Hello,

We are a small firm that builds greenhouse machines to order, one grower at a time, about 60 a year. We need a battery-driven utility robot that runs along a crop aisle and sprays both rows from two upright booms. With its tank lifted off, the same machine carries harvest crates.

The aisles are 0.9 m wide and wires cross them at 2.5 m. The robot has to turn round on a headland path 2 m wide. The ground is soft and rutted, so we want 120 mm clear underneath. It should drive at 1.67 m/s, climb a 10 degree ramp fully loaded, and hold there when stopped.

Crops need spray from 0.4 to 1.9 m above the ground. The distance between left and right nozzles must adjust from 350 to 900 mm under power, each side on its own, with the nozzles still facing their rows. We spray at up to 12.5 bar and at least 1.5 litres a minute a side, from a tank of 60 litres or more. A boom that catches on a post should give way, not break.

The payload is 135 kg: three stacked crates, each 550 x 360 mm and 300 mm high. People load them by hand, so the deck should be no higher than 0.4 m. Empty, the robot should stay under 100 kg.

Growers charge at 24 V. Count on 600 W on average for 1.5 hours of hard work. Everything gets wet, with water and with spray, and is hosed down afterwards. Emergency stops should follow ISO 13850. If the robot dies in an aisle, somebody must be able to push it out.

This is a mid-priced machine. Cost matters, but so does repair: growers want to mend it themselves with parts from ordinary dealers. How and where things are made is up to you.

Regards

## Design

**What the aisle and the load demand**

The robot comes to about 86 kg empty, so it weighs 221 kg (2,170 N) with crates. The worst load cases are a turn on the spot with crates, a 10 degree ramp, and a boom that snags.

**1. Turn on the spot with four fixed wheels**

Steered wheels need room for their swing and a wider turn. Two driven wheels with castors would turn, but castors dig into soft soil. I choose four equal 410 mm tyres and skid steering.

The wheelbase is short (504 mm) against the track (676 mm), which keeps the scrubbing torque down. With a friction of 0.8, each side needs 0.8 × 2,170 N × 252/676 × 0.205 m = 133 N m. Over the tyres the robot is 780 mm wide.

**2. One gearmotor a side, chains inside**

Four hub motors would need four brakes and four driver channels, with their leads out in the crop. One 700 W gearmotor a side drives both wheels, so torque goes to the wheel that grips.

- **Torque:** 39 N m × 24/12 = 78 N m lasting and 156 N m peak a side. The turn needs 133 N m; the ramp needs 2,170 × sin 10° × 0.205 / 2 = 39 N m plus rolling drag.
- **Speed:** 156 rpm / 2 on a 410 mm tyre is 1.67 m/s.
- **Chain:** if one wheel takes the whole peak, 156 N m / 48.6 mm = 3.2 kN. The gearmotor's output bearing is rated for 3.5 kN. Whether that holds for the outer chain's overhang must be asked of the maker.
- **Tail bracket:** that pull acts up to 38 mm outside the motor's mounting face. A bracket holds the motor's tail, so the 3 mm wall is not bent.
- **Brake:** 1.2 N m × 20 × 2 = 48 N m a side. The ramp asks for 39. With wear that is thin, so the hold must be tested with worn brakes. A 1.5 N m brake would stop half a tank at 0.49 g in reverse, and that tips at 0.42. The 1.2 N m brake's 0.39 g is close to it, so this stop must be tested too.

Each chain has its own idler in an upright slot, because the two chains wear differently.

**3. Axles for the scrub**

In a turn, a tyre's side force (0.8 × 542 N at 205 mm) bends the axle more than the weight does. At the hub keyway this gives 114 N m of bending with up to 156 N m of torque, about 260 MPa in the 20 mm section less its keyway. I therefore use quenched and tempered 42CrMo4, which yields at about 750 MPa; the keyway's notch and fatigue must still be worked out. A 6204 bearing outboard locates the axle. A 6203 inboard floats, in a cup that is lined up and then pinned.

**4. A frame of stock tube, four layers high**

A welded frame needs a fixture, and welding softens 6063-T6. I stack 50.8 × 1.5 mm square tubes: lower rails, two layers of cross tubes, upper rails. They are bolted and closed by a 1.5 mm floor and deck. The open slots between the rails take switches, sensors and hoses. Sleeves on the through bolts stop the thin walls from crushing.

The deck's top is at 346 mm. Corner locators leave a 566 × 368 mm pocket for a crate, and the tank is strapped to the same locators.

**5. Boom arms that keep the nozzles facing the row**

A single swinging arm would turn the nozzles through 100 degrees over its travel. A slide with 350 mm of stroke would run in mud. A level parallelogram with 243 mm links, from 30 degrees in to 70 out, moves each mast 350 mm sideways without turning it.

A self-locking 750 N actuator drives each arm. Its shortest lever, at full opening, is 27 mm, which gives 20 N m. An arm and boom of 3.5 kg on a 10 degree side slope need under 2 N m plus friction.

**6. Hose inside the mast**

Using the 25.4 mm square mast as the pipe would save the hose. At 12.5 bar, however, its flat 1.5 mm walls would see about 150 MPa at the corners with every pump pulse. So 8 × 13 mm hose, rated for 20 bar, runs inside and joins a tee or elbow behind each of five nozzles, 455 mm apart.

**7. Wet end, dry end**

Pumps and strainers sit behind a bulkhead at the rear. Each strainer opens downward through a 56 mm hole in the floor and drains outside. The control box is at the front. The batteries stand either side of the gearmotors, with the power parts on a shelf above the motors. Below each battery, a 15 mm steel plate of 6.4 kg hangs under the floor as ballast.

**8. Stopping**

Each stop button has two contacts. One opens the contactor; the other disables the wheel driver and drops the brakes. A pull handle lifts both brakes by cable when there is no power.

**Making 60 a year**

- Rails, bars and masts: sawn from stock tube and drilled in jigs.
- Floor, deck, walls and brackets: laser-cut 5052, bent where needed, with no dedicated tools.
- Ballast: cut from 15 mm steel plate, drilled, tapped and zinc-plated.
- Housings, cups, hubs and axles: turned.
- Tank: rotationally moulded HDPE, the one part that needs a mould.
- Control box: printed in PA12. Locators and camera hood: printed in ASA.
- Bought: wheels, gearmotors, chains, sprockets, bearings, batteries, pumps, valves, actuators, nozzles and electronics, except the control board, which is our own.

**Assembly and service**

1. Bolt the lower rails and lower cross tubes together, rivet on the floor, and set the upper cross tubes.
2. Fit the inner walls with motors and idlers, screw the ballast under the floor, then fit sprockets, axles and cups. Pin the cups and join the chains.
3. Add the upper rails, set 5 mm of slack in each chain, and screw on the chain covers.
4. Fit base bars, camera, pumps, shelf, control box and batteries, then the arms and wheels.
5. Lay the leads, screw in the two deck bearers over them, close the deck, and screw on the rear stop post.
6. Fit the tank and booms. Leak-test with water.

Pump, valve and actuator leads run along the inner walls in clips. The two pressure hoses leave at the rear and loop, so the arms can move. Chains are reached from outside, electrics from above: the rear stop post comes off by its four screws, and the deck slides back and lifts.

**Check against the brief**

- Aisle 0.9 m: met, 780 mm over the tyres, with the arms up to 20 degrees out. Farther out, nozzles and gauge reach into the rows. In which aisles 900 mm is wanted must be asked of the buyer. Wires at 2.5 m: met, 2,198 mm.
- Turning on 2 m: it fits, with about 1.8 m at the worst arm position if the robot spins about its middle. Drift and torque on soft ground are to be tested.
- Clearance 120 mm: met under the chassis, 125 mm below the ballast, but only about 121 with crates, when tyres at 2 bar sink some 4 mm (542 N at about 130 N/mm); to be measured. Missed behind it, where the hose loops hang to about 70 mm. The hoses must follow the arm links, with slack only at the pivots. The left one leaves the gauge downward at 190 mm, so its 62 mm bend barely clears 120 mm and must be measured.
- 1.67 m/s, and climbing and holding on 10 degrees: met by calculation. Three crates tip the robot backward at roughly 0.37 g, an estimate still to be tested, so reverse is limited to 0.5 m/s and a forward start to 0.09 g.
- Spray height: nozzles stand from 312 to 2,132 mm; overlap to be tested.
- Nozzle distance 350 to 900 mm: met between the swivels, 318 to 1,017 mm, each side on its own. Missed at the narrow end between the spray tips, which come no closer than about 400 mm when aimed 40 degrees up. Each mast must move 25 mm inward on its end bars, for 350. There the pressure gauge would run into the left end bar, so a new place for it has to be worked out too.
- 1.5 L/min at 12.5 bar: five 0.7 mm tips pass about 2 L/min at a flow coefficient of 0.35; to be tested.
- Tank 60 litres: met, about 72. There is no return flow to stir it, so powders will settle. If the buyer sprays powders, which is still to be asked, a stirring return must be added.
- Boom gives way: met only when driving forward, with the arm wide open and the catch low down. There the actuator's clutch slips at 900 N × 27 mm / 228 mm, or about 110 N. With the links straight back it cannot slip. At the top nozzle, 110 N puts about 250 MPa on the mast's bolt holes and bends it. Each mast needs a sprung foot that tips any way first, at a force to be worked out. That cannot clear a post which also stands against the foot, so the controller refuses to reverse while an actuator's potentiometer shows its arm more than 20 degrees out.
- 135 kg in three crates: met. Even in mid-span, 1,325 N / 2 × 0.868 m / 4 = 144 N m on each inner wall stays under about 60 MPa at the cut-outs, and 5052-H32 yields at about 190. Deck 0.4 m: met, 358 mm over the locators.
- Under 100 kg: met at about 86 kg, though over my own target of 75 kg. The rigid length is about 1,370 mm, against my target of 1,300.
- 1.5 hours: met by calculation; to be tested. It takes 900 Wh. Lead batteries of this size have 1,152 Wh on the label, but give about two thirds at this rate, or 770 Wh. I therefore use two of lithium iron phosphate, 25.6 V × 50 Ah = 1,280 Wh at up to 93 A (wheel driver 80, pumps 7, actuators 4, the rest 2), dearer and with their own charger. They are some 13 kg lighter, which the ballast makes up, or the robot would tip sooner. The main fuse is only 80 A, so the wheel driver's limit must come down, or the fuse's time curve be shown to carry the peaks.
- Charging at 24 V: met, through a socket in the front upper slot, but only with a lithium charger, which isn't in the parts list yet. Whether growers accept that is a question for the buyer.
- Wet use: to be tested. An open wheel driver under the deck would get wet, so it is a potted one in a sealed IP65 case. Its base leads the heat into the shelf, and its temperature at full load is to be checked. The gearmotors, pumps and dump valves have no IP rating yet; each needs one specified.
- ISO 13850: met on height, with both buttons at 637 mm. Just over the camera and in the rear slot they would be at 554 and 319 mm, under the standard's 0.6 m, and only the removable tank and the moving booms stand higher. So each button has a fixed post, clear of the arms. The yellow ground behind each isn't in the model yet, and the stop circuits' performance level (at least PL c) is to be worked out.
- Pushing by hand: brakes release; the force to be tested.
- Dealer parts: met for bearings, chains, wheels, batteries and spray fittings. Turned and sheet parts and the control board come from the builder. For gearmotors, wheel driver and actuators, dealers are still to be found.
- Cost: not costed; parts and labour must be priced before release.

**Next: what the model below doesn't have yet**

1. Draw and test the masts' sprung feet, the hoses along the arm links, and the masts' move inward. Add the yellow grounds, the charger and the missing IP ratings, and match the wheel driver's limit and the main fuse. All hold up release.
2. Before release, test tipping with the lithium batteries and their ballast, both with crates and in a braked reverse stop with half a tank, and the hold on the ramp with worn brakes.

design.py (build123d, millimetres) builds the pieces and their assembly, and ends with product, the parts list, where each made piece names the folder of its shop programs. Its other words: bodies: what moves as one, the first standing still; joins: how the copies of a body hold; joints: a tree, each at 0 in the pose drawn; loops: pins that close a linkage; couples: gears, screws, belts and cables; rolls: how it runs on the floor; cables: drawn only; order: each copy with the way it comes from, and how far; show: about six seconds of the product at work; along: threaded on before the wire is fixed; carries: the load of its use; yearly: how many are made in a year; spec: the ratings, loads, sizes and flows of such a product; drives: what moves each axis; tools: tool points with their payload; tolerances: datums, sizes and fits that matter, by piece. Part 1 of 5:

FILE: design.py
"""Skid-steer greenhouse sprayer and crate carrier. It drives toward -y; its left side is +x."""
import math

from build123d import *


# Stock and holes
THIN, THICK, GUARD_T, SKIN_T, PLATE_T = 1.9, 3.04, 1.21, 1.52, 6.35  # 5052 sheet
TUBE, BAR, TUBE_WALL = 50.8, 25.4, 1.5  # 6063 square tube
M4_HOLE, M5_HOLE, M6_HOLE, M8_HOLE = 4.5, 5.5, 6.6, 9
RIVET_D, RIVET_HOLE = 5, 5.2
RIVET_NUT_D = 9
CLINCH = {4: (5.4, 7.9, 0.9, 2), 5: (6.4, 8.7, 0.9, 2)}  # a self-clinching nut: shank and body, across and high
PANEL_HOLE = 22.5  # IEC 60947 panel hole for 22 mm operators
GROMMET_HOLE, GROMMET_BORE = 36, 30
EDGE = 0.5  # lead-in chamfer

# Chassis
LENGTH, WIDTH, GROUND_CLEARANCE = 970, 490, 140
HALF, MID = WIDTH / 2, LENGTH / 2
FLOOR_Z = GROUND_CLEARANCE + SKIN_T
LOWER_Z, LOW_CROSS_Z, HIGH_CROSS_Z, UPPER_Z = (FLOOR_Z + TUBE * (k + 0.5) for k in range(4))
CROSS_Z = (LOW_CROSS_Z, HIGH_CROSS_Z)
FRAME_TOP = UPPER_Z + TUBE / 2
FRAME_MID_Z = (FLOOR_Z + FRAME_TOP) / 2
DECK_Z = FRAME_TOP + SKIN_T
RAIL_X, RAIL_IN, CORNER_Y = HALF - TUBE / 2, HALF - TUBE, MID - TUBE / 2
FLOOR_RIVETS_Y = (-425, -255, -85, 85, 255, 425)  # from the middle
KEY_ACCESS = 13
CRUSH_D, CRUSH_HOLE, CRUSH_PLAY = 9.525, 9.6, 0.1  # sleeves keep the bolts from crushing the tubes; each is bonded in one wall and stands on the other
WEB_LENGTH, WEB_BOTTOM, WEB_TOP = 150, 154, 314
WEB_RIVETS_Y, WEB_RIVETS_Z = (-64, -42, 42, 64), (LOWER_Z, 304)  # y from the axle and z
COVER_Z, COVER_SCREWS = (173, 310), [(y, z) for y in (-130, 130) for z in (181, 303)]  # over the chains, between the webs
SIDE_LEAD, SIDE_LEAD_HOLE = (42, 320), 14  # y from the middle and z; the row sensor's plug goes through
WALL_X, WALL_FLANGE, WALL_LIP, WALL_EAR, WALL_EAR_HEIGHT = 140, 28, 16, 95, 90  # inner wall, by its outer face
WALL_LENGTH, WALL_IN = LENGTH - 2 * TUBE, WALL_X - THICK
WALL_RIVETS_Y, WALL_RIVET_X = (-390, -190, 0, 190, 390), 158
WALL_WINDOWS, WALL_WINDOW_HEIGHT = [(-374, 72), (380, 65)], 144  # y and length, outside the chain guards
WALL_GRILLES = [(-235, 290, 11, 70), (215, 290, 14, 70), (-185, 200, 3, 80), (50, 200, 6, 80), (165, 200, 7, 80)]  # y, z, slots, height
GRILLE_SLOT, GRILLE_PITCH = 8, 12  # too narrow for a finger
WALL_PAD, EAR_NOTCH = 40, (22, 20)  # the foot is full width only at its rivets, and each ear is forked between its bolts
BEARER_Y, BEARER_DEPTH, BEARER_FLANGE, BEARER_TAB = 75, 25, 11, 34  # two channels carry the deck between the batteries
BEARER_SCREWS_Y, BEARER_SCREW_Z = (BEARER_Y + 12, BEARER_Y + 26), 327.5  # two screws in each tab, so that a bearer cannot roll over
LOOM_CLIPS_Y, LOOM_CLIP_Z = (-118, 118), 312
GUARD_Y, GUARD_FOOT, GUARD_RIVET_Y, GUARD_RIVETS_Z = 315, 24, 14, (-36, 36)  # chain guards, from the middle

# Wheels and axles
TYRE_D, TYRE_WIDTH, TRACK, WHEELBASE = 410, 104, 676, 504  # 4.00-8 tyre
LUGS, LUG_HEIGHT, TYRE_WALL = 11, 13, 5
RIM_D, RIM_WIDTH, RIM_FLANGE_D = 203, 64, 228
AXLE_Z, AXLES_Y = TYRE_D / 2, (MID - WHEELBASE / 2, MID + WHEELBASE / 2)
OUTER_BEARING, INNER_BEARING = (20, 47, 14, 28.6), (17, 40, 12, 24.4)  # 6204, 6203: bore, outside, width, inner ring
OUTER_BEARING_X, INNER_BEARING_X = 274, 126
HOUSING_X, HOUSING_D, HOUSING_LENGTH = HALF + THICK, 94, 45
HOUSING_SPIGOT, HOUSING_BORE, HOUSING_CIRCLE, SPIGOT_LENGTH = 63, 58, 80, 2.5
HOUSING_POCKET, HOUSING_POCKET_DEPTH, HOUSING_POCKET_CIRCLE = 13, 36, 77  # lightening holes
CIRCLIP_GROOVE, CIRCLIP_WIDTH = 49.5, 1.85  # DIN 472 groove for a 47 bore
CUP_FLANGE, CUP_D, CUP_CIRCLE, CUP_DEPTH, CUP_FLANGE_T = 74, 47, 63, 15, 6  # inner bearing housing
CUP_FLOAT, CUP_PIN, CUP_PIN_LENGTH = 0.8, 4, 10  # it is lined up with the outer housing on a mandrel, screwed tight, then reamed and pinned with the wall
AXLE_D, AXLE_COLLAR, AXLE_START, AXLE_END = 19.95, 25, 125, 356  # with its zinc it slides in a 20 H7 bore
PRESS = 0.01  # interference of a bearing's inner ring
KEY, KEY_DEPTH = 6, 3.5  # DIN 6885 key 6 x 6
KEYS_X, KEY_LENGTHS = (166, 322.5), (50, 63)  # for the sprocket and the hub
HUB_X, HUB_FACE_X, HUB_END_X = OUTER_BEARING_X + OUTER_BEARING[2], 353, 358
HUB_WASHER_T = 4
HUB_D, HUB_FLANGE, HUB_FLANGE_T, HUB_PILOT, WHEEL_CIRCLE = 38, 82, 12, 35.9, 62
HUB_HOLE = 14  # lightening holes between the wheel screws
RIM_SHEET, RIM_DISC = 1.2, 2

# Chain drive: a double pinion between the axles has a chain to each, and each chain is tensioned by an idler of its own
CHAIN_PITCH, CHAIN_ROLLER, CHAIN_INSIDE, CHAIN_HEIGHT, CHAIN_PIN, CHAIN_WIDTH, TOOTH_WIDTH = 12.7, 7.77, 6.35, 11.6, 3.96, 14.8, 5.8  # size 420
PINION_TEETH, AXLE_TEETH, IDLER_TEETH = 12, 24, 12
SPROCKET_X, CHAIN_SPACING = (WALL_X + RAIL_IN - THICK) / 2, 19  # midway between the wall and the idlers' forks
CHAINS_X = (SPROCKET_X - CHAIN_SPACING / 2, SPROCKET_X + CHAIN_SPACING / 2)  # the short chain runs inboard, the long one outboard
SPROCKET_HUB_D, SPROCKET_LENGTH, PINION_LENGTH = 34, 37, 34
SPROCKET_HOLE, SPROCKET_HOLE_CIRCLE = 20, 59
MOTOR_Y = AXLES_Y[0] + 201  # chains of 50 and 66 links
MOTOR_D, MOTOR_LENGTH, MOTOR_PILOT, MOTOR_NOSE, MOTOR_CIRCLE, MOTOR_SHAFT = 72, 205, 42, 10, 60, 20
MOTOR_TAIL_D, MOTOR_PLAY = 56, 0.2
TAIL_AT, TAIL_WIDTH, TAIL_FLANGE = 197, 76, 20  # a bracket between floor and shelf takes the chains' tilting moment off the wall
TAIL_SCREWS, TAIL_SCREW_AT = (-30, 30), 12.5
LEVER_AT, LEVER_ANGLE, LEVER_REACH = 172, 120, 46  # the brake's hand release
IDLERS = [(335, 229), (590, 233)]  # y and z under new chains
IDLER_TRAVEL = (222, 281)  # it takes up 5.5 % of the short chain and 2.8 % of the long one
IDLER_BEARING, IDLER_HUB_D = (12, 32, 10, 18.4), 36  # 6201
SPACER_D, SPACER_FLANGE, SPACER_FLANGE_T, SPACER_SPIGOT = 16, 22, 3, 4.5
FORK_WIDTH, FORK_Z, FORK_RIVETS_Z = 30, (212, 342), (304, 319, 334)  # it hangs from the upper rail and holds the outer end of an idler's bolt
GEAR_RATIO = 20

# Batteries and electrics
BATTERY = (197, 165, 170)
BATTERIES_Y = (MID - 187.5, MID + 187.5)
BATTERY_POST = (72, 58)
BALLAST, BALLAST_SCREWS, BALLAST_CLEAR = (300, 184, 15), [(x, y) for x in (-122, 122) for y in (-50, 50)], 12  # a steel plate under the floor below each battery, with room for rivet heads and screw ends
HOLD_DOWN_WIDTH, HOLD_DOWN_SPLAY, HOLD_DOWN_END, HOLD_DOWN_SCREW_X, PAD_T = 30, 4, 134, 125, 8
STOP_ANGLE, STOP_LENGTH, STOP_RIVET_X, STOP_RIVET_IN = 19.05, 226, 105, 10
BATTERY_Z, BATTERY_PLAY = FLOOR_Z + TUBE_WALL, 0.75
SHELF_Z, SHELF_DEPTH, SHELF_FLANGE, SHELF_BOLTS_Y = 256, 186, 24, (-78, 78)
SHELF_TOP, SHELF_BOLT_Z = SHELF_Z + SKIN_T, SHELF_Z + 16
SHELF_GROMMETS = [(s * 100, s * (MID - MOTOR_Y)) for s in (-1, 1)]
DRIVER_AT, DRIVER_SCREWS = (-20, 30), [(x, y) for x in (-43, 43) for y in (-36, 36)]
CONTACTOR_AT, CONTACTOR_HEIGHT, FUSE_AT, FOOT_SCREWS = (15, -60), 42, (90, -25), (-32, 32)
SWITCH_X, SOCKET_X, RELEASE_X, PANEL_MARGIN = -66, -112, 108, 20  # battery switch, charge socket and brake release stand in the front upper slot, away from the wheels
BOX, BOX_Y, BOX_WALL, BOX_POST = (232, 104, 80), 158, 2.5, 11
BOX_LID_SCREWS = [(x, y) for x in (-110, 110) for y in (-46, 46)]
BOX_FEET = [(x, 0) for x in (-123, 123)]
GASKET_T, BOSS_HEIGHT, TAPPING_PILOT = 3, 10, 2.3
LID_STOP_D, LID_STOP, LID_LIP = 6, 2, 12  # on its stops the lid squeezes the gasket by a third
ENTRY, ENTRY_Z, ENTRY_OPENING = (147, 58, 17), 48, (112, 36)  # split cable entry frame on the cut-out of a size 24 industrial connector; the plugs pass it
ENTRY_SCREWS = [(x, z) for x in (-65, 65) for z in (-16, 16)]
ENTRY_PITCH, ENTRY_ROWS, ENTRY_COUNT, ENTRY_BORE = 6.25, (-8, 8), 17, 6.2
ENTRY_WAYS = [((k - (ENTRY_COUNT - 1) / 2) * ENTRY_PITCH, ENTRY_ROWS[k % 2]) for k in range(ENTRY_COUNT)]
VENT_AT, VENT_HOLE = (86, 56), 12.4
BOARD, BOARD_AT, BOARD_CORNER = (146, 88, 1.6), (-30, 2), 3
BOARD_HOLES = [(x, y) for x in (-68, 68) for y in (-39, 39)]
COMPUTER, COMPUTER_AT = (56, 65), (75, -14)
COMPUTER_HOLES = [(x, y) for x in (-24.5, 24.5) for y in (-29, 29)]  # Raspberry Pi 58 x 49 holes
USB_AT, USB_SHELL, USB_PLUG = (8, COMPUTER[1] / 2, 5.5), (12, 9, 4.5), (16, 20, 14)  # USB-A, with an angled plug
BOARD_Z = FLOOR_Z + BOSS_HEIGHT
PLUGS = {"right valve": (-61, -22), "rear stop": (-48, -22), "right actuator": (-48, 35), "front stop": (-34, -22), "right pump": (-25, 35), "right pressure": (-20, -22),
         "right sensor": (-5, -22), "power": (-7, 35), "driver": (23, -22), "logic": (12, 35), "left pump": (30, 35), "left pressure": (37.5, -22), "front sensor": (51, -22),
         "left actuator": (51, 35), "left sensor": (65, -8), "left valve": (65, 7), "computer": (65, 22)}  # on the board, in the order of the ways through the frame

# Pump bay
BULKHEAD_Y, BULKHEAD_FLANGE, BULKHEAD_Z = 780, 28, (FLOOR_Z + 1, FRAME_TOP - 3)
BULKHEAD_RIVETS_Z, BULKHEAD_RIVET_Y = (175, 320), BULKHEAD_Y + 19
LOOM_X, LOOM_Z = 108, 309
PUMP_X, PUMP_OFFSET, PUMP_PORT_X, PUMP_PORT_Z = 66, 46, 42, 168
PUMP_Y = BULKHEAD_Y + SKIN_T + PUMP_OFFSET
PUMP_SCREWS = [(x, z) for x in (-44, 44) for z in (52, 102)]  # from the ports' height
PUMP_PORT_Y, PORT_THREAD, PORT_DEPTH, TAIL_LENGTH = 42, 16, 12, 76  # M16 x 1.5
SENSOR_PORT, SENSOR_HEIGHT = (16, 25), 48  # G1/4 port of the outlet tee, from its axis and along it
DUMP_PORT, FITTING_HEIGHT, FITTING_SOCKET = (14, 47), 16, 12  # its G1/8 port, for the dump valve's push-in fitting
STRAINER_AT, STRAINER_D, STRAINER_ENDS, CAP_THREAD, CAP_GRIP = 36, 30, (-8, 22), 26, 8  # a strainer's upright pot: along the port, across, and from the port's axis
HAND_HOLE = 56  # in the floor under each strainer: with the tank's cock shut, its cap and screen unscrew from below, and it drains outside the chassis

# Rear fittings
VALVE_X, VALVE_SCREWS = 67, (-27, 27)
STOP_BODY, RELEASE_RIVETS_X, RELEASE_RIVET_Z = 46, (-20, 20), 275
REAR_STOP_AT, STOP_POST, STOP_POST_SCREWS = 24, (56, 20, 42), [(x, z) for x in (-16, 16) for z in (-14, 14)]  # the button's distance behind the rear tube; the post's width, flanges and top; screws from the tube's middle

# Boom arms
PIVOTS_X, PIVOT_Y, LINK = (276, 156), LENGTH + BAR, 243
PIVOT_SPAN, ARM_X = PIVOTS_X[0] - PIVOTS_X[1], sum(PIVOTS_X) / 2
ARM_ANGLE, ARM_RANGE = -17, (-30, 70)  # outward from straight back
BAR_LENGTH, BASE_BAR_DEPTH, BAR_WALL, PIVOT_HOLE = 146, 38.1, 2, 8.2
BAR_SLEEVE_D, BAR_SLEEVE_HOLE = 12.7, 12.8
BASE_BOLTS_X = (RAIL_X, 180)
LINK_TUBE, LINK_OVERHANG, STRIP_WIDTH = 22.225, 13, BAR
SLEEVE_D, BUSH_D, BUSH_BORE, BUSH_FLANGE, BUSH_FLANGE_T, BUSH_LENGTH = 12, 15, 12.2, 20, 1.3, 3
BAR_TOP, BAR_BOTTOM = HIGH_CROSS_Z + BAR / 2, LOW_CROSS_Z - BAR / 2
STRIP_Z = BAR_TOP + BUSH_FLANGE_T + 0.2
HAT_LENGTH, HAT_HEAD = 5, 2
SPACER_FOOT = TUBE_WALL - LINK_TUBE / 2  # the spacer stands on the inside of the tube's lower wall
SPACER_LENGTH = STRIP_Z - FRAME_MID_Z - SPACER_FOOT
ACTUATOR_AT, ACTUATOR_Z = (208.5, PIVOT_Y + 12), 165  # 205 to 305 between the eyes, so the limit switches end the arm's range
ACTUATOR_EYE, ACTUATOR_PIN, ACTUATOR_PIN_HOLE, ACTUATOR_TUBE = 16, 9.95, 10.1, 190
POST_HEX, POST_LENGTH = 14.287, BAR_BOTTOM - ACTUATOR_Z - ACTUATOR_EYE / 2 - 0.2
SHORT_POST_LENGTH, COUNTERSINK = POST_LENGTH - PLATE_T, 18.2  # for an ISO 10642 M8 head
CLIP_GROOVE, CLIP_D, CLIP_T = 8, 16, 1  # DIN 6799
MAST_PLATE, MAST_PLATE_RIVETS = (64, 76), (-23, 23)

# Booms
MAST_LENGTH, MAST_Z = 2000, 195
NOZZLE_Z, NOZZLE_PITCH, NOZZLES = 312, 455, 5
NOZZLES_Z = [NOZZLE_Z + k * NOZZLE_PITCH for k in range(NOZZLES)]
MAST_HOSE, BARB_D, BARB_LENGTH, BARB_BORE = (13, 8), 8.4, 18, 5.5  # lengths of hose join a tee behind each nozzle, inside the mast
BRANCH_AXIS, BRANCH_RUN, BRANCH_THREAD = 13, 12, 9  # from a tee's face to the hose's axis, from its port to a barb, and the depth of its port
MAST_HOSE_LENGTH, EAR_CLAMP_WIDTH, EAR_CLAMP_AT = NOZZLE_PITCH - 2 * BRANCH_RUN - 1, 7, 4
STEM_THREAD, STEM_LENGTH, STEM_HEX, STEM_SHOULDER, FLOW_BORE = 10, 26, 19, 5, 5  # M10 x 1
UNION_THREAD, UNION_DEPTH, SEAL_T, SEAL_GAP = 16, 8, 2, 1.6  # M16 x 1.5; the wing nut clamps a nozzle on its seal at any angle
STEM_HOLE, STEM_RING = 15, 2  # the mast's hole is the gland of an O-ring 10 x 2: the stem's shoulder and the tee's face squeeze it to the wall's 1.5
HOSE_TAIL_D, HOSE_CLAMP = 11, (16.5, 15)
SWIVEL_AT, NOZZLE_ANGLE, NOZZLE_RANGE, CAP_AT = 24, 40, (-45, 65), 30
ORIFICE = 0.7  # five tips pass 2 L/min at 12.5 bar
TEE_AT, TEE_DROP, PRESSURE_D, HOSE_CLIP_T = 11, 34, 15, 1.2
GAUGE_D, GAUGE_T, GAUGE_Z, GAUGE_REACH, GAUGE_PORT, GAUGE_TAILS = 63, 28, 240, 82, 34, (-50, 26)  # G1/4 stem; the tee's tails end so far from its port

# Tank
TANK_Y, TANK_LENGTH, TANK_WIDTH, TANK_HEIGHT = 568, 710, 390, 315
TANK_WAIST, TANK_FOOT, TANK_ROUND, TANK_WALL = 125, 183, 22, 3
TANK_GROOVE_DEPTH, TANK_GROOVE_X = 14, 122  # a pocket in each bottom edge keys on a rear locator
TANK_RIBS_X, TANK_RIB_LENGTH, TANK_RIB = (-62, 62), 560, (24, 10)  # ribs stiffen the bottom, and the spray drains along them and round their ends
BOSS_TOP, BOSS_D, BOSS_SLOPE = 335, 216, 20
NECK_D, NECK_TOP, NECK_OPENING, NECK_FLANGE = 146, 368, 108, 3
NECK_SCREW_CIRCLE, NECK_SCREW_COUNT = 122, 8
LID_D, LID_HEIGHT, LID_TOP, LID_RIBS = 166, 32, 6, 12
OUTLET_X, OUTLET_Z, OUTLET_THREAD, OUTLET_HOLE, OUTLET_LENGTH = 140, 38, 20, 20.5, 44
PICKUP_AT, PICKUP_REACH = 10, OUTLET_Z - TANK_WALL - 2
LOCATOR_X, LOCATOR_Y, LOCATOR_LEG, LOCATOR_HEIGHT, LOCATOR_LEAD_IN = 184, 283, 12, 12, 6  # inner corner, from the middle, for a 550 x 360 crate
LOCATOR_WIDTH, LOCATOR_REACH, LOCATOR_SCREW_X, LOCATOR_SCREWS = 30, (55, 75), 205, (7, 65)
LOCATOR_GRIP = 7
STRAP_WIDTH, STRAP_T, STRAP_Y = 25, 1.2, LOCATOR_Y - 42
TANK_GROOVE_Y = MID + LOCATOR_Y + LOCATOR_LEG / 2 - TANK_Y
LUG_T, LUG_WIDTH, LUG_DROP, LUG_REACH, LUG_SLOT_X, LUG_RIVETS, LUG_RIVET_Z = 3.42, 46, 29, 30, 19, (-13, 13), 324
LUGS_Y = (MID + STRAP_Y, LENGTH - LUG_WIDTH / 2)

# Camera and sensors
CAMERA_Y, CAMERA_Z = -48, 529
CAMERA_PLATE, CAMERA_PLATE_Z = (78, 72), 476
STRUT_WIDTH, STRUT_TOP, STRUT_PAD = 19, (31, 503), 20
TIE_MOUNT, TIE_MOUNT_AT = 12, (14.5, 486)  # on the camera plate, beside the stay
STAY_WIDTH, STAY_BOLT_Z, STAY_KNEE_Z, STAY_RIVET_Y = 15, 493, 345, 28
HOOD, HOOD_WALL, LAMP_X, LAMP_D, LENS_D, HOOD_SCREWS = (80, 36, 24), 2.5, 26, 20, 15, [(-13, 11), (13, 11)]
CAMERA_LEAD_Z, CAMERA_NOTCH, BRACKET_NOTCH = CAMERA_Z - 9, 6, 18  # the camera's lead is laid into open notches, so its plug passes through nothing
FRONT_STOP, STOP_BRACKET_Z = (-12, 610), 495  # y and z of the front stop button, behind the camera; both buttons stand over 0.6 m
STOP_LEG_WIDTH, STOP_LEG_AT, STOP_LEG_KNEE, STOP_LEG_HEEL = 24, 24, -3.5, 2  # the bracket's leg passes the deck's edge behind the stay
SONAR_AT, SONAR_D, SONAR_RIVETS_X = (24, 317), 16, (-32, 32)
SIDE_BOX, SIDE_LID, SIDE_BOX_X, SIDE_BOX_Z, SIDE_RIVET_Z, SIDE_HOLES = (50, 40, 36), 8, 286, 337, 304, (-15, 15)

X, Y, Z = Vector(1, 0, 0), Vector(0, 1, 0), Vector(0, 0, 1)
SIDES = (1, -1)
FROM_BASE = (Align.CENTER, Align.CENTER, Align.MIN)


# Sketches and places

def at(x, y, z, axis=Z, across=None):
    """A place whose z runs along axis."""
    return Location(Plane((x, y, z), x_dir=across, z_dir=axis))


def polar(r, degrees):
    return r * math.cos(math.radians(degrees)), r * math.sin(math.radians(degrees))


def circle_of(d, count, start=0):
    return [polar(d / 2, start + k * 360 / count) for k in range(count)]


def section(points, plane=Plane.XZ):
    """A closed outline; in the XZ plane the points are (radius, z) for a revolve."""
    with BuildSketch(plane) as outline:
        with BuildLine():
            Polyline(*points, close=True)
        make_face()
    return outline.sketch


def bent(points, t, plane=Plane.XZ):
    """The section of a strip along a centre line, bent with an inside radius of one thickness."""
    with BuildSketch(plane) as outline:
        with BuildLine() as centre:
            FilletPolyline(*points, radius=1.5 * t)
        trace(centre.line, line_width=t)
    return outline.sketch.clean()


def holes(places, d, depth=None):
    with Locations(*places):
        Hole(d / 2, depth)


def rod(place, d, length, mode=Mode.ADD):
    with Locations(place):
        Cylinder(d / 2, length, align=FROM_BASE, mode=mode)


def block(centre, size, mode=Mode.ADD):
    with Locations(centre):
        Box(*size, mode=mode)


def hexagon(across_flats, plane):
    with BuildSketch(plane) as outline:
        RegularPolygon(across_flats / 2, 6, major_radius=False)
    return outline.sketch


def box_section(w, h, wall, plane):
    with BuildSketch(plane) as outline:
        Rectangle(w, h)
        Rectangle(w - 2 * wall, h - 2 * wall, mode=Mode.SUBTRACT)
    return outline.sketch


def ring(outside, bore, length):
    with BuildPart() as piece:
        Cylinder(outside / 2, length, align=FROM_BASE)
        Hole(bore / 2)
    return piece.part


def bored(profile, bore):
    with BuildPart() as piece:
        revolve(section([(bore / 2, profile[0][1]), *profile, (bore / 2, profile[-1][1])]), Axis.Z)
    return piece.part


# Chassis

RAIL_RIVETS_Y = [y - MID + u for y in AXLES_Y for u in WEB_RIVETS_Y]


def make_lower_rail():
    with BuildPart() as rail:
        extrude(box_section(TUBE, TUBE, TUBE_WALL, Plane.XZ), MID, both=True)
        holes([at(0, s * CORNER_Y, TUBE / 2) for s in SIDES], M6_HOLE, 3)
        holes([at(0, s * CORNER_Y, -TUBE / 2) for s in SIDES], KEY_ACCESS, 3)
        holes([at(0, y, -TUBE / 2) for y in FLOOR_RIVETS_Y], RIVET_HOLE, 3)
        holes([at(TUBE / 2, y, 0, X) for y in RAIL_RIVETS_Y], RIVET_HOLE, 3)
        holes([at(TUBE / 2, y, z - LOWER_Z, X) for y, z in COVER_SCREWS if z < FRAME_MID_Z], RIVET_NUT_D, 3)
        # the lowest screw of each bearing housing, and the way to it
        screw_z = AXLE_Z - HOUSING_CIRCLE / 2 - LOWER_Z
        holes([at(TUBE / 2, y - MID, screw_z, X) for y in AXLES_Y], M6_HOLE, 3)
        holes([at(-TUBE / 2, y - MID, screw_z, X) for y in AXLES_Y], KEY_ACCESS, 3)
    return rail.part


LOCATOR_SCREWS_Y = [e * (LOCATOR_Y - y) for e in SIDES for y in LOCATOR_SCREWS]


def make_upper_rail(side=1):
    with BuildPart() as rail:
        extrude(box_section(TUBE, TUBE, TUBE_WALL, Plane.XZ), MID, both=True)
        holes([at(0, s * CORNER_Y, -TUBE / 2) for s in SIDES], M6_HOLE, 3)
        holes([at(0, s * CORNER_Y, TUBE / 2) for s in SIDES], RIVET_NUT_D, 3)
        holes([at(LOCATOR_SCREW_X - RAIL_X, y, TUBE / 2) for y in LOCATOR_SCREWS_Y], RIVET_NUT_D, 3)
        holes([at(TUBE / 2, y, WEB_RIVETS_Z[1] - UPPER_Z, X) for y in RAIL_RIVETS_Y], RIVET_HOLE, 3)
        holes([at(TUBE / 2, y, SIDE_RIVET_Z - UPPER_Z, X) for y in SIDE_HOLES], RIVET_HOLE, 3)
        holes([at(TUBE / 2, y, z - UPPER_Z, X) for y, z in COVER_SCREWS if z > FRAME_MID_Z], RIVET_NUT_D, 3)
        holes([at(0, side * SIDE_LEAD[0], SIDE_LEAD[1] - UPPER_Z, X)], SIDE_LEAD_HOLE)
        holes([at(-TUBE / 2, side * (y - MID), z - UPPER_Z, X) for y, _ in IDLERS for z in FORK_RIVETS_Z], RIVET_HOLE, 3)
        holes([at(TUBE / 2, y + dy - MID, LUG_RIVET_Z - UPPER_Z, X) for y in LUGS_Y for dy in LUG_RIVETS], RIVET_HOLE, 3)
        if side < 0:
            mirror(about=Plane.YZ, mode=Mode.REPLACE)
    return rail.part


def cross_tube(upper, bolts_x, inside):
    """Its sleeves go in from the face that looks into the chassis."""
    with BuildPart() as tube:
        extrude(box_section(TUBE, TUBE, TUBE_WALL, Plane.YZ), HALF, both=True)
        holes([at(s * RAIL_X, 0, TUBE / 2 if upper else -TUBE / 2) for s in SIDES], M6_HOLE, 3)
        holes([at(s * x, 0, 0, Y) for s in SIDES for x in bolts_x], M6_HOLE)
        holes([at(s * x, inside * TUBE / 2, 0, Y) for s in SIDES for x in bolts_x], CRUSH_HOLE, 3)
    return tube.part


def make_front_lower_tube():
    return cross_tube(False, [RAIL_X], 1)


SONAR_RIVET_Z = HIGH_CROSS_Z + 10


def make_front_upper_tube():
    with BuildPart() as tube:
        add(cross_tube(True, [RAIL_X], 1))
        holes([at(x, 0, SONAR_RIVET_Z - HIGH_CROSS_Z, Y) for x in SONAR_RIVETS_X], RIVET_HOLE)
        holes([at(x, TUBE / 2, SONAR_RIVET_Z - HIGH_CROSS_Z, Y) for x in (SWITCH_X, SOCKET_X)], RIVET_HOLE, 3)
        holes([at(RELEASE_X + x, TUBE / 2, RELEASE_RIVET_Z - HIGH_CROSS_Z, Y) for x in RELEASE_RIVETS_X], RIVET_HOLE, 3)
        holes([at(0, STAY_RIVET_Y - TUBE / 2, TUBE / 2)], RIVET_HOLE, 3)
    return tube.part


def make_rear_lower_tube():
    return cross_tube(False, BASE_BOLTS_X, -1)


def make_rear_upper_tube():
    with BuildPart() as tube:
        add(cross_tube(True, BASE_BOLTS_X, -1))
        holes([at(s * VALVE_X + x, TUBE / 2, 0, Y) for s in SIDES for x in VALVE_SCREWS], RIVET_NUT_D, 3)
        holes([at(x, TUBE / 2, z, Y) for x, z in STOP_POST_SCREWS], RIVET_NUT_D, 3)
    return tube.part


def sleeve(length):
    return ring(CRUSH_D, CRUSH_D - 2 * TUBE_WALL, length)


def make_crush_sleeve():
    return sleeve(TUBE - TUBE_WALL - CRUSH_PLAY)


DECK_SCREWS = [(s * RAIL_X, e * CORNER_Y) for s in SIDES for e in SIDES]
LOCATOR_HOLES = [(s * LOCATOR_SCREW_X, y) for s in SIDES for y in LOCATOR_SCREWS_Y]


def make_deck():
    with BuildPart() as deck:
        with BuildSketch():
            RectangleRounded(WIDTH, LENGTH, 2)
        extrude(amount=SKIN_T)
        holes(DECK_SCREWS + LOCATOR_HOLES, M6_HOLE + 0.4)
    return deck.part


STOP_Y = BATTERY[1] / 2 + BATTERY_PLAY + TUBE_WALL
FLOOR_TO_RAIL = [(s * RAIL_X, y) for s in SIDES for y in FLOOR_RIVETS_Y]
FLOOR_TO_WALL = [(s * WALL_RIVET_X, y) for s in SIDES for y in WALL_RIVETS_Y]
FLOOR_TO_BALLAST = [(x, y - MID + v) for y in BATTERIES_Y for x, v in BALLAST_SCREWS]
FLOOR_TO_STOP = [(s * STOP_RIVET_X, y - MID + e * (STOP_Y - STOP_RIVET_IN)) for y in BATTERIES_Y for e in SIDES for s in SIDES]
FLOOR_NUTS = [(s * HOLD_DOWN_SCREW_X, y - MID) for y in BATTERIES_Y for s in SIDES] + [(x, BOX_Y - MID + y) for x, y in BOX_FEET]

TAIL_HOLES = [(s * (WALL_IN - TAIL_AT + TAIL_SCREW_AT), s * (MOTOR_Y - MID + y)) for s in SIDES for y in TAIL_SCREWS]  # in the floor and the shelf


def make_floor():
    with BuildPart() as floor:
        with BuildSketch():
            RectangleRounded(WIDTH, LENGTH, 2)
        extrude(amount=SKIN_T)
        holes(FLOOR_TO_RAIL + FLOOR_TO_WALL + FLOOR_TO_STOP, RIVET_HOLE)
        holes(FLOOR_NUTS, CLINCH[5][0])
        holes(FLOOR_TO_BALLAST, M6_HOLE)
        holes(TAIL_HOLES, M6_HOLE)
        holes([(s * PUMP_X + PUMP_PORT_X, PUMP_Y + PUMP_PORT_Y - PORT_DEPTH + STRAINER_AT - MID) for s in SIDES], HAND_HOLE)
        holes([(s * 90, e * 50) for s in SIDES for e in SIDES], 10)  # drains
    return floor.part


def make_side_web():
    """Lies in the XY plane, about its axle: x along the chassis, y up."""
    with BuildPart() as web:
        with BuildSketch():
            with Locations((0, (WEB_TOP + WEB_BOTTOM) / 2 - AXLE_Z)):
                RectangleRounded(WEB_LENGTH, WEB_TOP - WEB_BOTTOM, 6)
        extrude(amount=THICK)
        holes([(0, 0)], HOUSING_SPIGOT + 0.2)
        holes(circle_of(HOUSING_CIRCLE, 4), M6_HOLE)
        holes([(y, z - AXLE_Z) for y in WEB_RIVETS_Y for z in WEB_RIVETS_Z], RIVET_HOLE)
    return web.part


def make_chain_cover():
    """Comes off to oil, tension or change the chains. It lies as the webs do, about the middle of the chassis."""
    with BuildPart() as cover:
        with BuildSketch() as outline:
            with Locations((0, sum(COVER_Z) / 2 - AXLE_Z)):
                Rectangle(WHEELBASE - WEB_LENGTH - 3, COVER_Z[1] - COVER_Z[0])
            with Locations((0, COVER_Z[1] - AXLE_Z)):  # room for the sensor bracket
                Rectangle(SIDE_BOX[0] + 4, 2 * (COVER_Z[1] - SIDE_RIVET_Z + 9), mode=Mode.SUBTRACT)
            fillet(outline.vertices(), 2)
        extrude(amount=GUARD_T)
        holes([(y, z - AXLE_Z) for y, z in COVER_SCREWS], M6_HOLE + 0.4)
    return cover.part


CUP_SCREWS, CUP_PINS = circle_of(CUP_CIRCLE, 3, 90), circle_of(CUP_CIRCLE, 2)
MOTOR_SCREWS = circle_of(MOTOR_CIRCLE, 4, 45)


def make_inner_wall(pinned=True):
    """A tray on edge, open toward +x; its origin is on the outer face, amid the chassis at the floor."""
    height, c = FRAME_TOP - FLOOR_Z, THICK / 2
    body_length, ear_y = WALL_LENGTH - 4 * THICK - 8, WALL_LENGTH / 2 - c
    with BuildPart() as wall:
        extrude(bent([(WALL_FLANGE, c), (-c, c), (-c, height - c), (WALL_LIP, height - c)], THICK), body_length / 2, both=True)
        ears = bent([(WALL_EAR, -ear_y), (-c, -ear_y), (-c, ear_y), (WALL_EAR, ear_y)], THICK, Plane.XY.offset(height / 2))
        extrude(ears, WALL_EAR_HEIGHT / 2, both=True)
        holes([at(x - WALL_X, 0, z - FLOOR_Z, Y) for x in BASE_BOLTS_X for z in CROSS_Z], M6_HOLE + 0.4)
        holes([at(WALL_RIVET_X - WALL_X, y, 0) for y in WALL_RIVETS_Y], RIVET_HOLE, 5)
        with BuildSketch():
            for a, b in zip(WALL_RIVETS_Y, WALL_RIVETS_Y[1:]):
                with Locations((WALL_FLANGE, (a + b) / 2)):
                    RectangleRounded(2 * (WALL_FLANGE - WALL_LIP), b - a - WALL_PAD, 8)
        extrude(amount=THICK, mode=Mode.SUBTRACT)
        with BuildSketch(Plane.XZ):
            with Locations((WALL_EAR, height / 2)):
                SlotOverall(2 * (WALL_EAR - EAR_NOTCH[1]), EAR_NOTCH[0])
        extrude(amount=WALL_LENGTH, both=True, mode=Mode.SUBTRACT)
        with BuildSketch(Plane.YZ.shift_origin((0, 0, -FLOOR_Z))):
            with Locations(*[(y - MID, AXLE_Z) for y in AXLES_Y]):
                Circle(CUP_D / 2 + CUP_FLOAT)
                with Locations(*CUP_SCREWS):
                    Circle(CLINCH[5][0] / 2)
                if pinned:
                    with Locations(*CUP_PINS):
                        Circle(CUP_PIN / 2)
            with Locations((MOTOR_Y - MID, AXLE_Z)):
                Circle((MOTOR_PILOT + MOTOR_PLAY) / 2)
                with Locations(*MOTOR_SCREWS):
                    Circle(M6_HOLE / 2)
            with Locations(*[(y - MID, sum(IDLER_TRAVEL) / 2) for y, _ in IDLERS]):
                SlotCenterToCenter(IDLER_TRAVEL[1] - IDLER_TRAVEL[0], M8_HOLE, rotation=90)
            with Locations(*[(e * y, BEARER_SCREW_Z) for e in SIDES for y in BEARER_SCREWS_Y]):
                Circle(CLINCH[5][0] / 2)
            with Locations(SIDE_LEAD):
                Circle(SIDE_LEAD_HOLE / 2)
            with Locations(*[(y, SHELF_BOLT_Z) for y in SHELF_BOLTS_Y]):
                Circle(M5_HOLE / 2)
            with Locations(*[(e * (BULKHEAD_RIVET_Y - MID), z) for e in SIDES for z in BULKHEAD_RIVETS_Z], *[(y, LOOM_CLIP_Z) for y in LOOM_CLIPS_Y],
                           *[(e * (GUARD_Y + GUARD_RIVET_Y), FRAME_MID_Z + z) for e in SIDES for z in GUARD_RIVETS_Z]):
                Circle(RIVET_HOLE / 2)
            for y, length in WALL_WINDOWS:
                with Locations((y, FRAME_MID_Z)):
                    RectangleRounded(length, WALL_WINDOW_HEIGHT, 14)
            for y, z, count, high in WALL_GRILLES:
                with Locations((y, z)):
                    with GridLocations(GRILLE_PITCH, 0, count, 1):
                        SlotOverall(high, GRILLE_SLOT, rotation=90)
        extrude(amount=-THICK, mode=Mode.SUBTRACT)
    return wall.part


def make_deck_bearer():
    """A channel between the inner walls. Its origin is on its back, at the deck's underside; its flanges point toward +y and its tabs toward -y."""
    x, c, bend = WALL_IN - SKIN_T / 2, SKIN_T / 2, 2 * SKIN_T
    with BuildPart() as bearer:
        extrude(bent([(BEARER_FLANGE, -c), (c, -c), (c, c - BEARER_DEPTH), (BEARER_FLANGE, c - BEARER_DEPTH)], SKIN_T, Plane.YZ), WALL_IN - 2 * bend, both=True)
        extrude(bent([(-x, -BEARER_TAB / 2), (-x, c), (x, c), (x, -BEARER_TAB / 2)], SKIN_T, Plane.XY.offset(bend - BEARER_DEPTH)), BEARER_DEPTH - 2 * bend, Z)
        for s in SIDES:
            block((s * x, -(BEARER_TAB + bend) / 2, -(BEARER_DEPTH + bend) / 2), (SKIN_T, BEARER_TAB - bend, BEARER_DEPTH - bend))
        holes([at(0, BEARER_Y - y, BEARER_SCREW_Z - FRAME_TOP, X) for y in BEARER_SCREWS_Y], M5_HOLE)
    return bearer.part


def make_chain_guard():
    """Shuts one end of a chain bay, between and beside the rails; its foot lies on the inner wall."""
    c, gap = GUARD_T / 2, 3
    beside, between, waist, top = RAIL_IN - WALL_X - gap, HALF - WALL_X - gap, TUBE - gap, 2 * TUBE - 8
    with BuildPart() as guard:
        extrude(bent([(c, GUARD_FOOT), (c, c), (12, c)], GUARD_T, Plane.XY), waist, both=True)
        with BuildSketch(Plane.XZ) as outline:
            half = [(8, top), (beside, top), (beside, waist), (between, waist)]
            Polygon(*half, *[(x, -z) for x, z in reversed(half)], align=None)
            fillet(outline.vertices(), 4)
        extrude(amount=-GUARD_T)
        holes([at(0, GUARD_RIVET_Y, z, X) for z in GUARD_RIVETS_Z], RIVET_HOLE, 3)
    return guard.part


def make_tie_lug():
    c = LUG_T / 2
    with BuildPart() as lug:
        extrude(bent([(c, -LUG_DROP), (c, -c), (LUG_REACH, -c)], LUG_T), LUG_WIDTH / 2, both=True)
        holes([at(0, y, LUG_RIVET_Z - FRAME_TOP, X) for y in LUG_RIVETS], RIVET_HOLE, 5)
        with BuildSketch():
            with Locations((LUG_SLOT_X, 0)):
                SlotCenterToCenter(STRAP_WIDTH + 1, 6, rotation=90)
        extrude(amount=-LUG_T, mode=Mode.SUBTRACT)
    return lug.part


# Axles and wheels: z runs outward along the axle, x toward the key

SEAT_Z = OUTER_BEARING_X - HOUSING_X
HOUSING_NOSE = 62
HOUSING_OUTSIDE = [(HOUSING_NOSE / 2, HOUSING_LENGTH), (HOUSING_D / 2, HOUSING_LENGTH - 5), (HOUSING_D / 2, EDGE), (HOUSING_D / 2 - EDGE, 0),
                   (HOUSING_SPIGOT / 2, 0), (HOUSING_SPIGOT / 2, EDGE - SPIGOT_LENGTH), (HOUSING_SPIGOT / 2 - EDGE, -SPIGOT_LENGTH)]
HOUSING_LIP = 41
HOUSING_REAR = [(HOUSING_BORE / 2, -SPIGOT_LENGTH), (HOUSING_BORE / 2, SEAT_Z - 4), (HOUSING_LIP / 2, SEAT_Z - 4)]
HOUSING_SEAT = [(HOUSING_LIP / 2, SEAT_Z), (OUTER_BEARING[1] / 2, SEAT_Z), (OUTER_BEARING[1] / 2, HOUSING_LENGTH - 1), (OUTER_BEARING[1] / 2 + 1, HOUSING_LENGTH)]
HOUSING_THREAD, HOUSING_DRILL = 15, 19
HOUSING_POCKETS = [place for start in (23, 45, 67) for place in circle_of(HOUSING_POCKET_CIRCLE, 4, start)]


def make_bearing_housing():
    with BuildPart() as housing:
        revolve(section(HOUSING_OUTSIDE + HOUSING_REAR + HOUSING_SEAT), Axis.Z)
        rod((0, 0, SEAT_Z + OUTER_BEARING[2]), CIRCLIP_GROOVE, CIRCLIP_WIDTH, Mode.SUBTRACT)
        for x, y in circle_of(HOUSING_CIRCLE, 4):
            rod((x, y, 0), 6, HOUSING_THREAD, Mode.SUBTRACT)
            rod((x, y, 0), 5, HOUSING_DRILL, Mode.SUBTRACT)
        for x, y in HOUSING_POCKETS:
            rod((x, y, 0), HOUSING_POCKET, HOUSING_POCKET_DEPTH, Mode.SUBTRACT)
    return housing.part


CUP_SEAT, CUP_BACK, CUP_SCREW_HOLE = INNER_BEARING[1] + 0.02, CUP_DEPTH + 2.5, 5 + 2 * CUP_FLOAT
CUP_FRONT = [(CUP_D / 2 - EDGE, SPIGOT_LENGTH), (CUP_D / 2, SPIGOT_LENGTH - EDGE), (CUP_D / 2, 0), (CUP_FLANGE / 2, 0)]
CUP_REAR = [(CUP_FLANGE / 2, -CUP_FLANGE_T), (CUP_D / 2, -CUP_FLANGE_T), (CUP_D / 2, 1 - CUP_BACK), (CUP_D / 2 - 1, -CUP_BACK)]
CUP_INSIDE = [(12.5, -CUP_BACK), (12.5, -CUP_DEPTH), (CUP_SEAT / 2, -CUP_DEPTH), (CUP_SEAT / 2, SPIGOT_LENGTH - EDGE), (CUP_SEAT / 2 + EDGE, SPIGOT_LENGTH)]


def make_bearing_cup():
    """The inner bearing floats in it."""
    with BuildPart() as cup:
        revolve(section(CUP_FRONT + CUP_REAR + CUP_INSIDE), Axis.Z)
        holes(CUP_SCREWS, CUP_SCREW_HOLE)
        holes(CUP_PINS, CUP_PIN)
    return cup.part


def axle_profile(points):
    return [(d / 2, x - AXLE_START) for d, x in points]


JOURNAL_D, SEAT_D, JOURNAL_END = INNER_BEARING[0] + PRESS, OUTER_BEARING[0] + PRESS, INNER_BEARING_X + INNER_BEARING[2]
AXLE_INNER = axle_profile([(JOURNAL_D - 2, AXLE_START), (JOURNAL_D, AXLE_START + 1), (JOURNAL_D, JOURNAL_END), (AXLE_D - 0.6, JOURNAL_END),
                           (AXLE_D, JOURNAL_END + 0.3), (AXLE_D, HOUSING_X + 4), (AXLE_COLLAR, HOUSING_X + 14)])
AXLE_OUTER = axle_profile([(AXLE_COLLAR, OUTER_BEARING_X), (SEAT_D, OUTER_BEARING_X), (SEAT_D, HUB_X - 0.5), (AXLE_D, HUB_X),
                           (AXLE_D, AXLE_END - 1), (AXLE_D - 2, AXLE_END)])
AXLE_LENGTH, AXLE_THREAD, AXLE_DRILL = AXLE_END - AXLE_START, 19, 24


def make_axle():
    with BuildPart() as axle:
        revolve(section([(0, 0), *AXLE_INNER, *AXLE_OUTER, (0, AXLE_LENGTH)]), Axis.Z)
        with BuildSketch(Plane.YZ.offset(OUTER_BEARING[0] / 2 - KEY_DEPTH)):
            for x, length in zip(KEYS_X, KEY_LENGTHS):
                with Locations((0, x - AXLE_START)):
                    SlotOverall(length, KEY, rotation=90)
        extrude(amount=KEY, mode=Mode.SUBTRACT)
        rod(at(0, 0, AXLE_LENGTH, -Z), 8, AXLE_THREAD, Mode.SUBTRACT)
        rod(at(0, 0, AXLE_LENGTH, -Z), 6.8, AXLE_DRILL, Mode.SUBTRACT)
    return axle.part


def make_key(length):
    with BuildPart() as key:
        with BuildSketch(Plane.YZ.offset(OUTER_BEARING[0] / 2 - KEY_DEPTH)):
            SlotOverall(length - 0.2, KEY, rotation=90)
        extrude(amount=KEY)
    return key.part


HUB_LENGTH, HUB_FACE, KEYWAY_TO, KEYWAY = HUB_END_X - HUB_X, HUB_FACE_X - HUB_X, 12.8, KEY + 0.04
KEY_TOP = OUTER_BEARING[0] / 2 - KEY_DEPTH + KEY
HUB_INNER = [(13.5, 0), (14, EDGE), (14, 6), (HUB_D / 2, 11), (HUB_D / 2, HUB_FACE - HUB_FLANGE_T - 4), (HUB_D / 2 + 4, HUB_FACE - HUB_FLANGE_T),
             (HUB_FLANGE / 2, HUB_FACE - HUB_FLANGE_T)]
HUB_OUTER = [(HUB_FLANGE / 2, HUB_FACE - EDGE), (HUB_FLANGE / 2 - EDGE, HUB_FACE), (HUB_PILOT / 2, HUB_FACE), (HUB_PILOT / 2, HUB_LENGTH - 1), (HUB_PILOT / 2 - 1, HUB_LENGTH)]
WHEEL_SCREWS, HUB_HOLES = circle_of(WHEEL_CIRCLE, 4, 45), circle_of(WHEEL_CIRCLE, 4)

def make_hub():
    r = OUTER_BEARING[0] / 2
    with BuildPart() as hub:
        revolve(section([(r, 0), *HUB_INNER, *HUB_OUTER, (r, HUB_LENGTH)]), Axis.Z)
        block((KEYWAY_TO / 2, 0, HUB_LENGTH / 2), (KEYWAY_TO, KEYWAY, HUB_LENGTH), Mode.SUBTRACT)
        holes(WHEEL_SCREWS, 8)
        holes(HUB_HOLES, HUB_HOLE)
    return hub.part


def make_rim():
    seat, flange, w, disc, t = RIM_D / 2, RIM_FLANGE_D / 2, RIM_WIDTH / 2, HUB_FACE_X - TRACK / 2, RIM_SHEET
    barrel = [(seat, -w), (flange - 3, -w), (flange, -w - 3), (flange, -w - 6), (flange - t, -w - 6), (flange - t, -w - 3 - 0.4 * t), (flange - 3 - 0.4 * t, -w - t), (seat - t, -w - t), (seat - t, 2)]
    dish = [(seat - 12, 2), (seat - 20, disc - 1), (70, disc + 6), (56, disc + 6), (46, disc), (HUB_PILOT / 2 + 0.15, disc)]
    with BuildPart() as rim:
        face = [(r, z + RIM_DISC) for r, z in reversed(dish)]
        outer_flange = [(seat - t, 2 + RIM_DISC)] + [(r, -z) for r, z in reversed(barrel[:-1])]
        revolve(section(barrel + dish + face + outer_flange), Axis.Z)
        holes(WHEEL_SCREWS, M8_HOLE)
    return rim.part


def carcass(inset):
    """The tyre's section without its lugs, closed along the rim; with the wall as inset, the air inside it."""
    seat, flange, crown = RIM_D / 2, RIM_FLANGE_D / 2, TYRE_D / 2 - LUG_HEIGHT - inset
    bead, w = RIM_WIDTH / 2 - inset, TYRE_WIDTH / 2 - 2 - inset
    shoulder = (crown - 13, w - 8)
    with BuildSketch(Plane.XZ) as outline:
        with BuildLine():
            Polyline((flange, -bead), (seat, -bead), (seat, bead), (flange, bead))
            for s in SIDES:
                ThreePointArc((flange, s * bead), (152, s * w), (shoulder[0], s * shoulder[1]))
            ThreePointArc(shoulder, (crown, 0), (shoulder[0], -shoulder[1]))
        make_face()
    return outline.sketch


LUG_OUTLINE = [(9, -10), (13, 12), (31, 34), (41, 66), (23, 66), (15, 39), (-5, 19), (-14, 6), (-11, -10)]


def make_tyre():
    r, w = TYRE_D / 2 - 0.2, TYRE_WIDTH / 2
    with BuildPart() as lug:
        with BuildSketch(Plane.XZ.offset(-r - 1)) as outline:
            Polygon(*LUG_OUTLINE, align=None)
            fillet(outline.vertices(), 5)
        extrude(amount=55)
        crest = [(r, -16), (r, 15.5), (r - 4.5, 30), (r - 14, w), (167, w), (159, 45), (174, 37), (184, 22), (184, -16)]
        extrude(section(crest, Plane.YZ), 50, both=True, mode=Mode.INTERSECT)
    with BuildPart() as tyre:
        revolve(carcass(0), Axis.Z)
        other_hand = lug.part.mirror(Plane.XY).rotate(Axis.Z, 180 / LUGS)
        with PolarLocations(0, LUGS):
            add([lug.part, other_hand])
        revolve(carcass(TYRE_WALL), Axis.Z, mode=Mode.SUBTRACT)
    return tyre.part


def make_bearing_ring(bearing, inner):
    bore, outside, width, split_d = bearing
    return ring(split_d, bore, width) if inner else ring(outside, split_d + 0.2, width)


def make_circlip():
    with BuildPart() as clip:
        add(ring(CIRCLIP_GROOVE, 42, 1.75))
        block((23, 0, 0), (10, 9, 6), Mode.SUBTRACT)
    return clip.part


# Chain drive

def pitch_radius(teeth):
    return CHAIN_PITCH / 2 / math.sin(math.pi / teeth)


def chain_run(axle_y, idler):
    """The rollers of a chain about the pinion, on which one roller sits at the top; and the angles of the tooth gaps nearest the top of the axle sprocket and of the idler."""
    pinion, axle, lifter = (Vector(), PINION_TEETH), (Vector(axle_y - MOTOR_Y, 0), AXLE_TEETH), (Vector(*idler) - Vector(MOTOR_Y, AXLE_Z), IDLER_TEETH)
    wheels = [pinion, axle, lifter] if axle_y > MOTOR_Y else [pinion, lifter, axle]
    pairs = list(zip(wheels, wheels[1:] + wheels[:1]))
    leaves = [math.degrees(math.atan2((b - a).Y, (b - a).X) - math.acos((pitch_radius(m) - pitch_radius(n)) / (b - a).length)) for (a, m), (b, n) in pairs]
    arcs = [(leaves[k - 1], (leave - leaves[k - 1]) % 360) for k, leave in enumerate(leaves)]
    point = lambda wheel, angle: wheel[0] + Vector(*polar(pitch_radius(wheel[1]), angle))
    spans = [(point(a, leave), point(b, leave)) for (a, b), leave in zip(pairs, leaves)]
    wrapped, straight = sum(sweep * teeth / 360 for (_, sweep), (_, teeth) in zip(arcs, wheels)), sum((b - a).length for a, b in spans)
    pitch = straight / (round(wrapped + straight / CHAIN_PITCH) - wrapped)
    rollers, gaps, ahead = [], [], (90 - arcs[0][0]) * PINION_TEETH / 360 % 1
    for wheel, (begin, sweep), (a, b) in zip(wheels, arcs, spans):
        step = 360 / wheel[1]
        gaps.append(begin + (ahead + round((90 - begin) / step - ahead)) * step)
        while ahead < sweep / step:
            rollers.append(point(wheel, begin + ahead * step))
            ahead += 1
        ahead, links = ahead - sweep / step, (b - a).length / pitch
        while ahead < links:
            rollers.append(a + (b - a) * (ahead / links))
            ahead += 1
        ahead -= links
    return rollers, gaps[wheels.index(axle)], gaps[wheels.index(lifter)]


CHAIN_ROLLERS, KEY_ANGLES, IDLER_ANGLES = zip(*[chain_run(y, idler) for y, idler in zip(AXLES_Y, IDLERS)])


def make_chain(rollers):
    steps = [(after - before).normalized().cross(Z) * (0.36 * CHAIN_HEIGHT) for before, after in zip(rollers[-1:] + rollers, rollers[1:] + rollers[:1])]
    with BuildPart() as loop:
        with BuildSketch(Plane.XY.offset(CHAIN_INSIDE / 2)):
            Polygon(*[p + n for p, n in zip(rollers, steps)], align=None)
            Polygon(*[p - n for p, n in zip(rollers, steps)], align=None, mode=Mode.SUBTRACT)
            with Locations(*rollers):
                Circle(CHAIN_HEIGHT / 2)
        extrude(amount=2.4)  # inner and outer plates as one
        mirror(about=Plane.XY)
        with Locations(*rollers):
            Cylinder(CHAIN_ROLLER / 2, CHAIN_INSIDE)
            Cylinder(CHAIN_PIN / 2, CHAIN_WIDTH)
    return loop.part


def toothed(teeth, height):
    r, seat = pitch_radius(teeth), CHAIN_ROLLER / 2 + 0.1
    with BuildSketch(Plane.XY.offset(height)) as outline:
        Circle(r + 0.22 * CHAIN_PITCH)
        with PolarLocations(r, teeth):
            Circle(seat, mode=Mode.SUBTRACT)
            foot, top = Vector(*polar(seat, 120)), Vector(*polar(seat, 120)) + Vector(*polar(0.6 * CHAIN_PITCH, 30))
            Polygon((foot.X, -foot.Y), (top.X, -top.Y), (top.X, top.Y), (foot.X, foot.Y), align=None, mode=Mode.SUBTRACT)
    return outline.sketch


def sprocket(teeth, rows, length, screw):
    """Finished-bore sprocket about the middle of its hub, where a set screw bears on the key."""
    with BuildPart() as wheel:
        for row in rows:
            extrude(toothed(teeth, row * CHAIN_SPACING / 2), TOOTH_WIDTH / 2, both=True)
        Cylinder(SPROCKET_HUB_D / 2, length)
        Hole(OUTER_BEARING[0] / 2)
        block((KEYWAY_TO / 2, 0, 0), (KEYWAY_TO, KEY, length), Mode.SUBTRACT)
        rod(at(0, 0, 0, X), screw, SPROCKET_HUB_D / 2, Mode.SUBTRACT)
    return wheel.part


def make_motor_sprocket():
    return sprocket(PINION_TEETH, SIDES, PINION_LENGTH, 5)


def make_axle_sprocket():
    """Turned over, it takes the outboard chain."""
    with BuildPart() as wheel:
        add(sprocket(AXLE_TEETH, [-1], SPROCKET_LENGTH, 6))
        holes(circle_of(SPROCKET_HOLE_CIRCLE, 8), SPROCKET_HOLE)
    return wheel.part


def make_idler():
    """The sprocket with its bearing's outer ring."""
    with BuildPart() as wheel:
        extrude(toothed(IDLER_TEETH, 0), TOOTH_WIDTH / 2, both=True)
        Cylinder(IDLER_HUB_D / 2, IDLER_BEARING[2])
        Hole(IDLER_BEARING[3] / 2 + 0.1)
    return wheel.part


IDLER_SPACERS = [x - IDLER_BEARING[2] / 2 - WALL_X for x in CHAINS_X]


def spacer_profile(length):
    """From the flange to the spigot that centres the idler's inner ring."""
    r, end = IDLER_BEARING[0] / 2 - 0.02, length + SPACER_SPIGOT
    return [(SPACER_FLANGE / 2, 0), (SPACER_FLANGE / 2, SPACER_FLANGE_T), (SPACER_D / 2, SPACER_FLANGE_T), (SPACER_D / 2, length), (r, length), (r, end - EDGE), (r - EDGE, end)]


def make_idler_spacer(length):
    return bored(spacer_profile(length), PIVOT_HOLE)
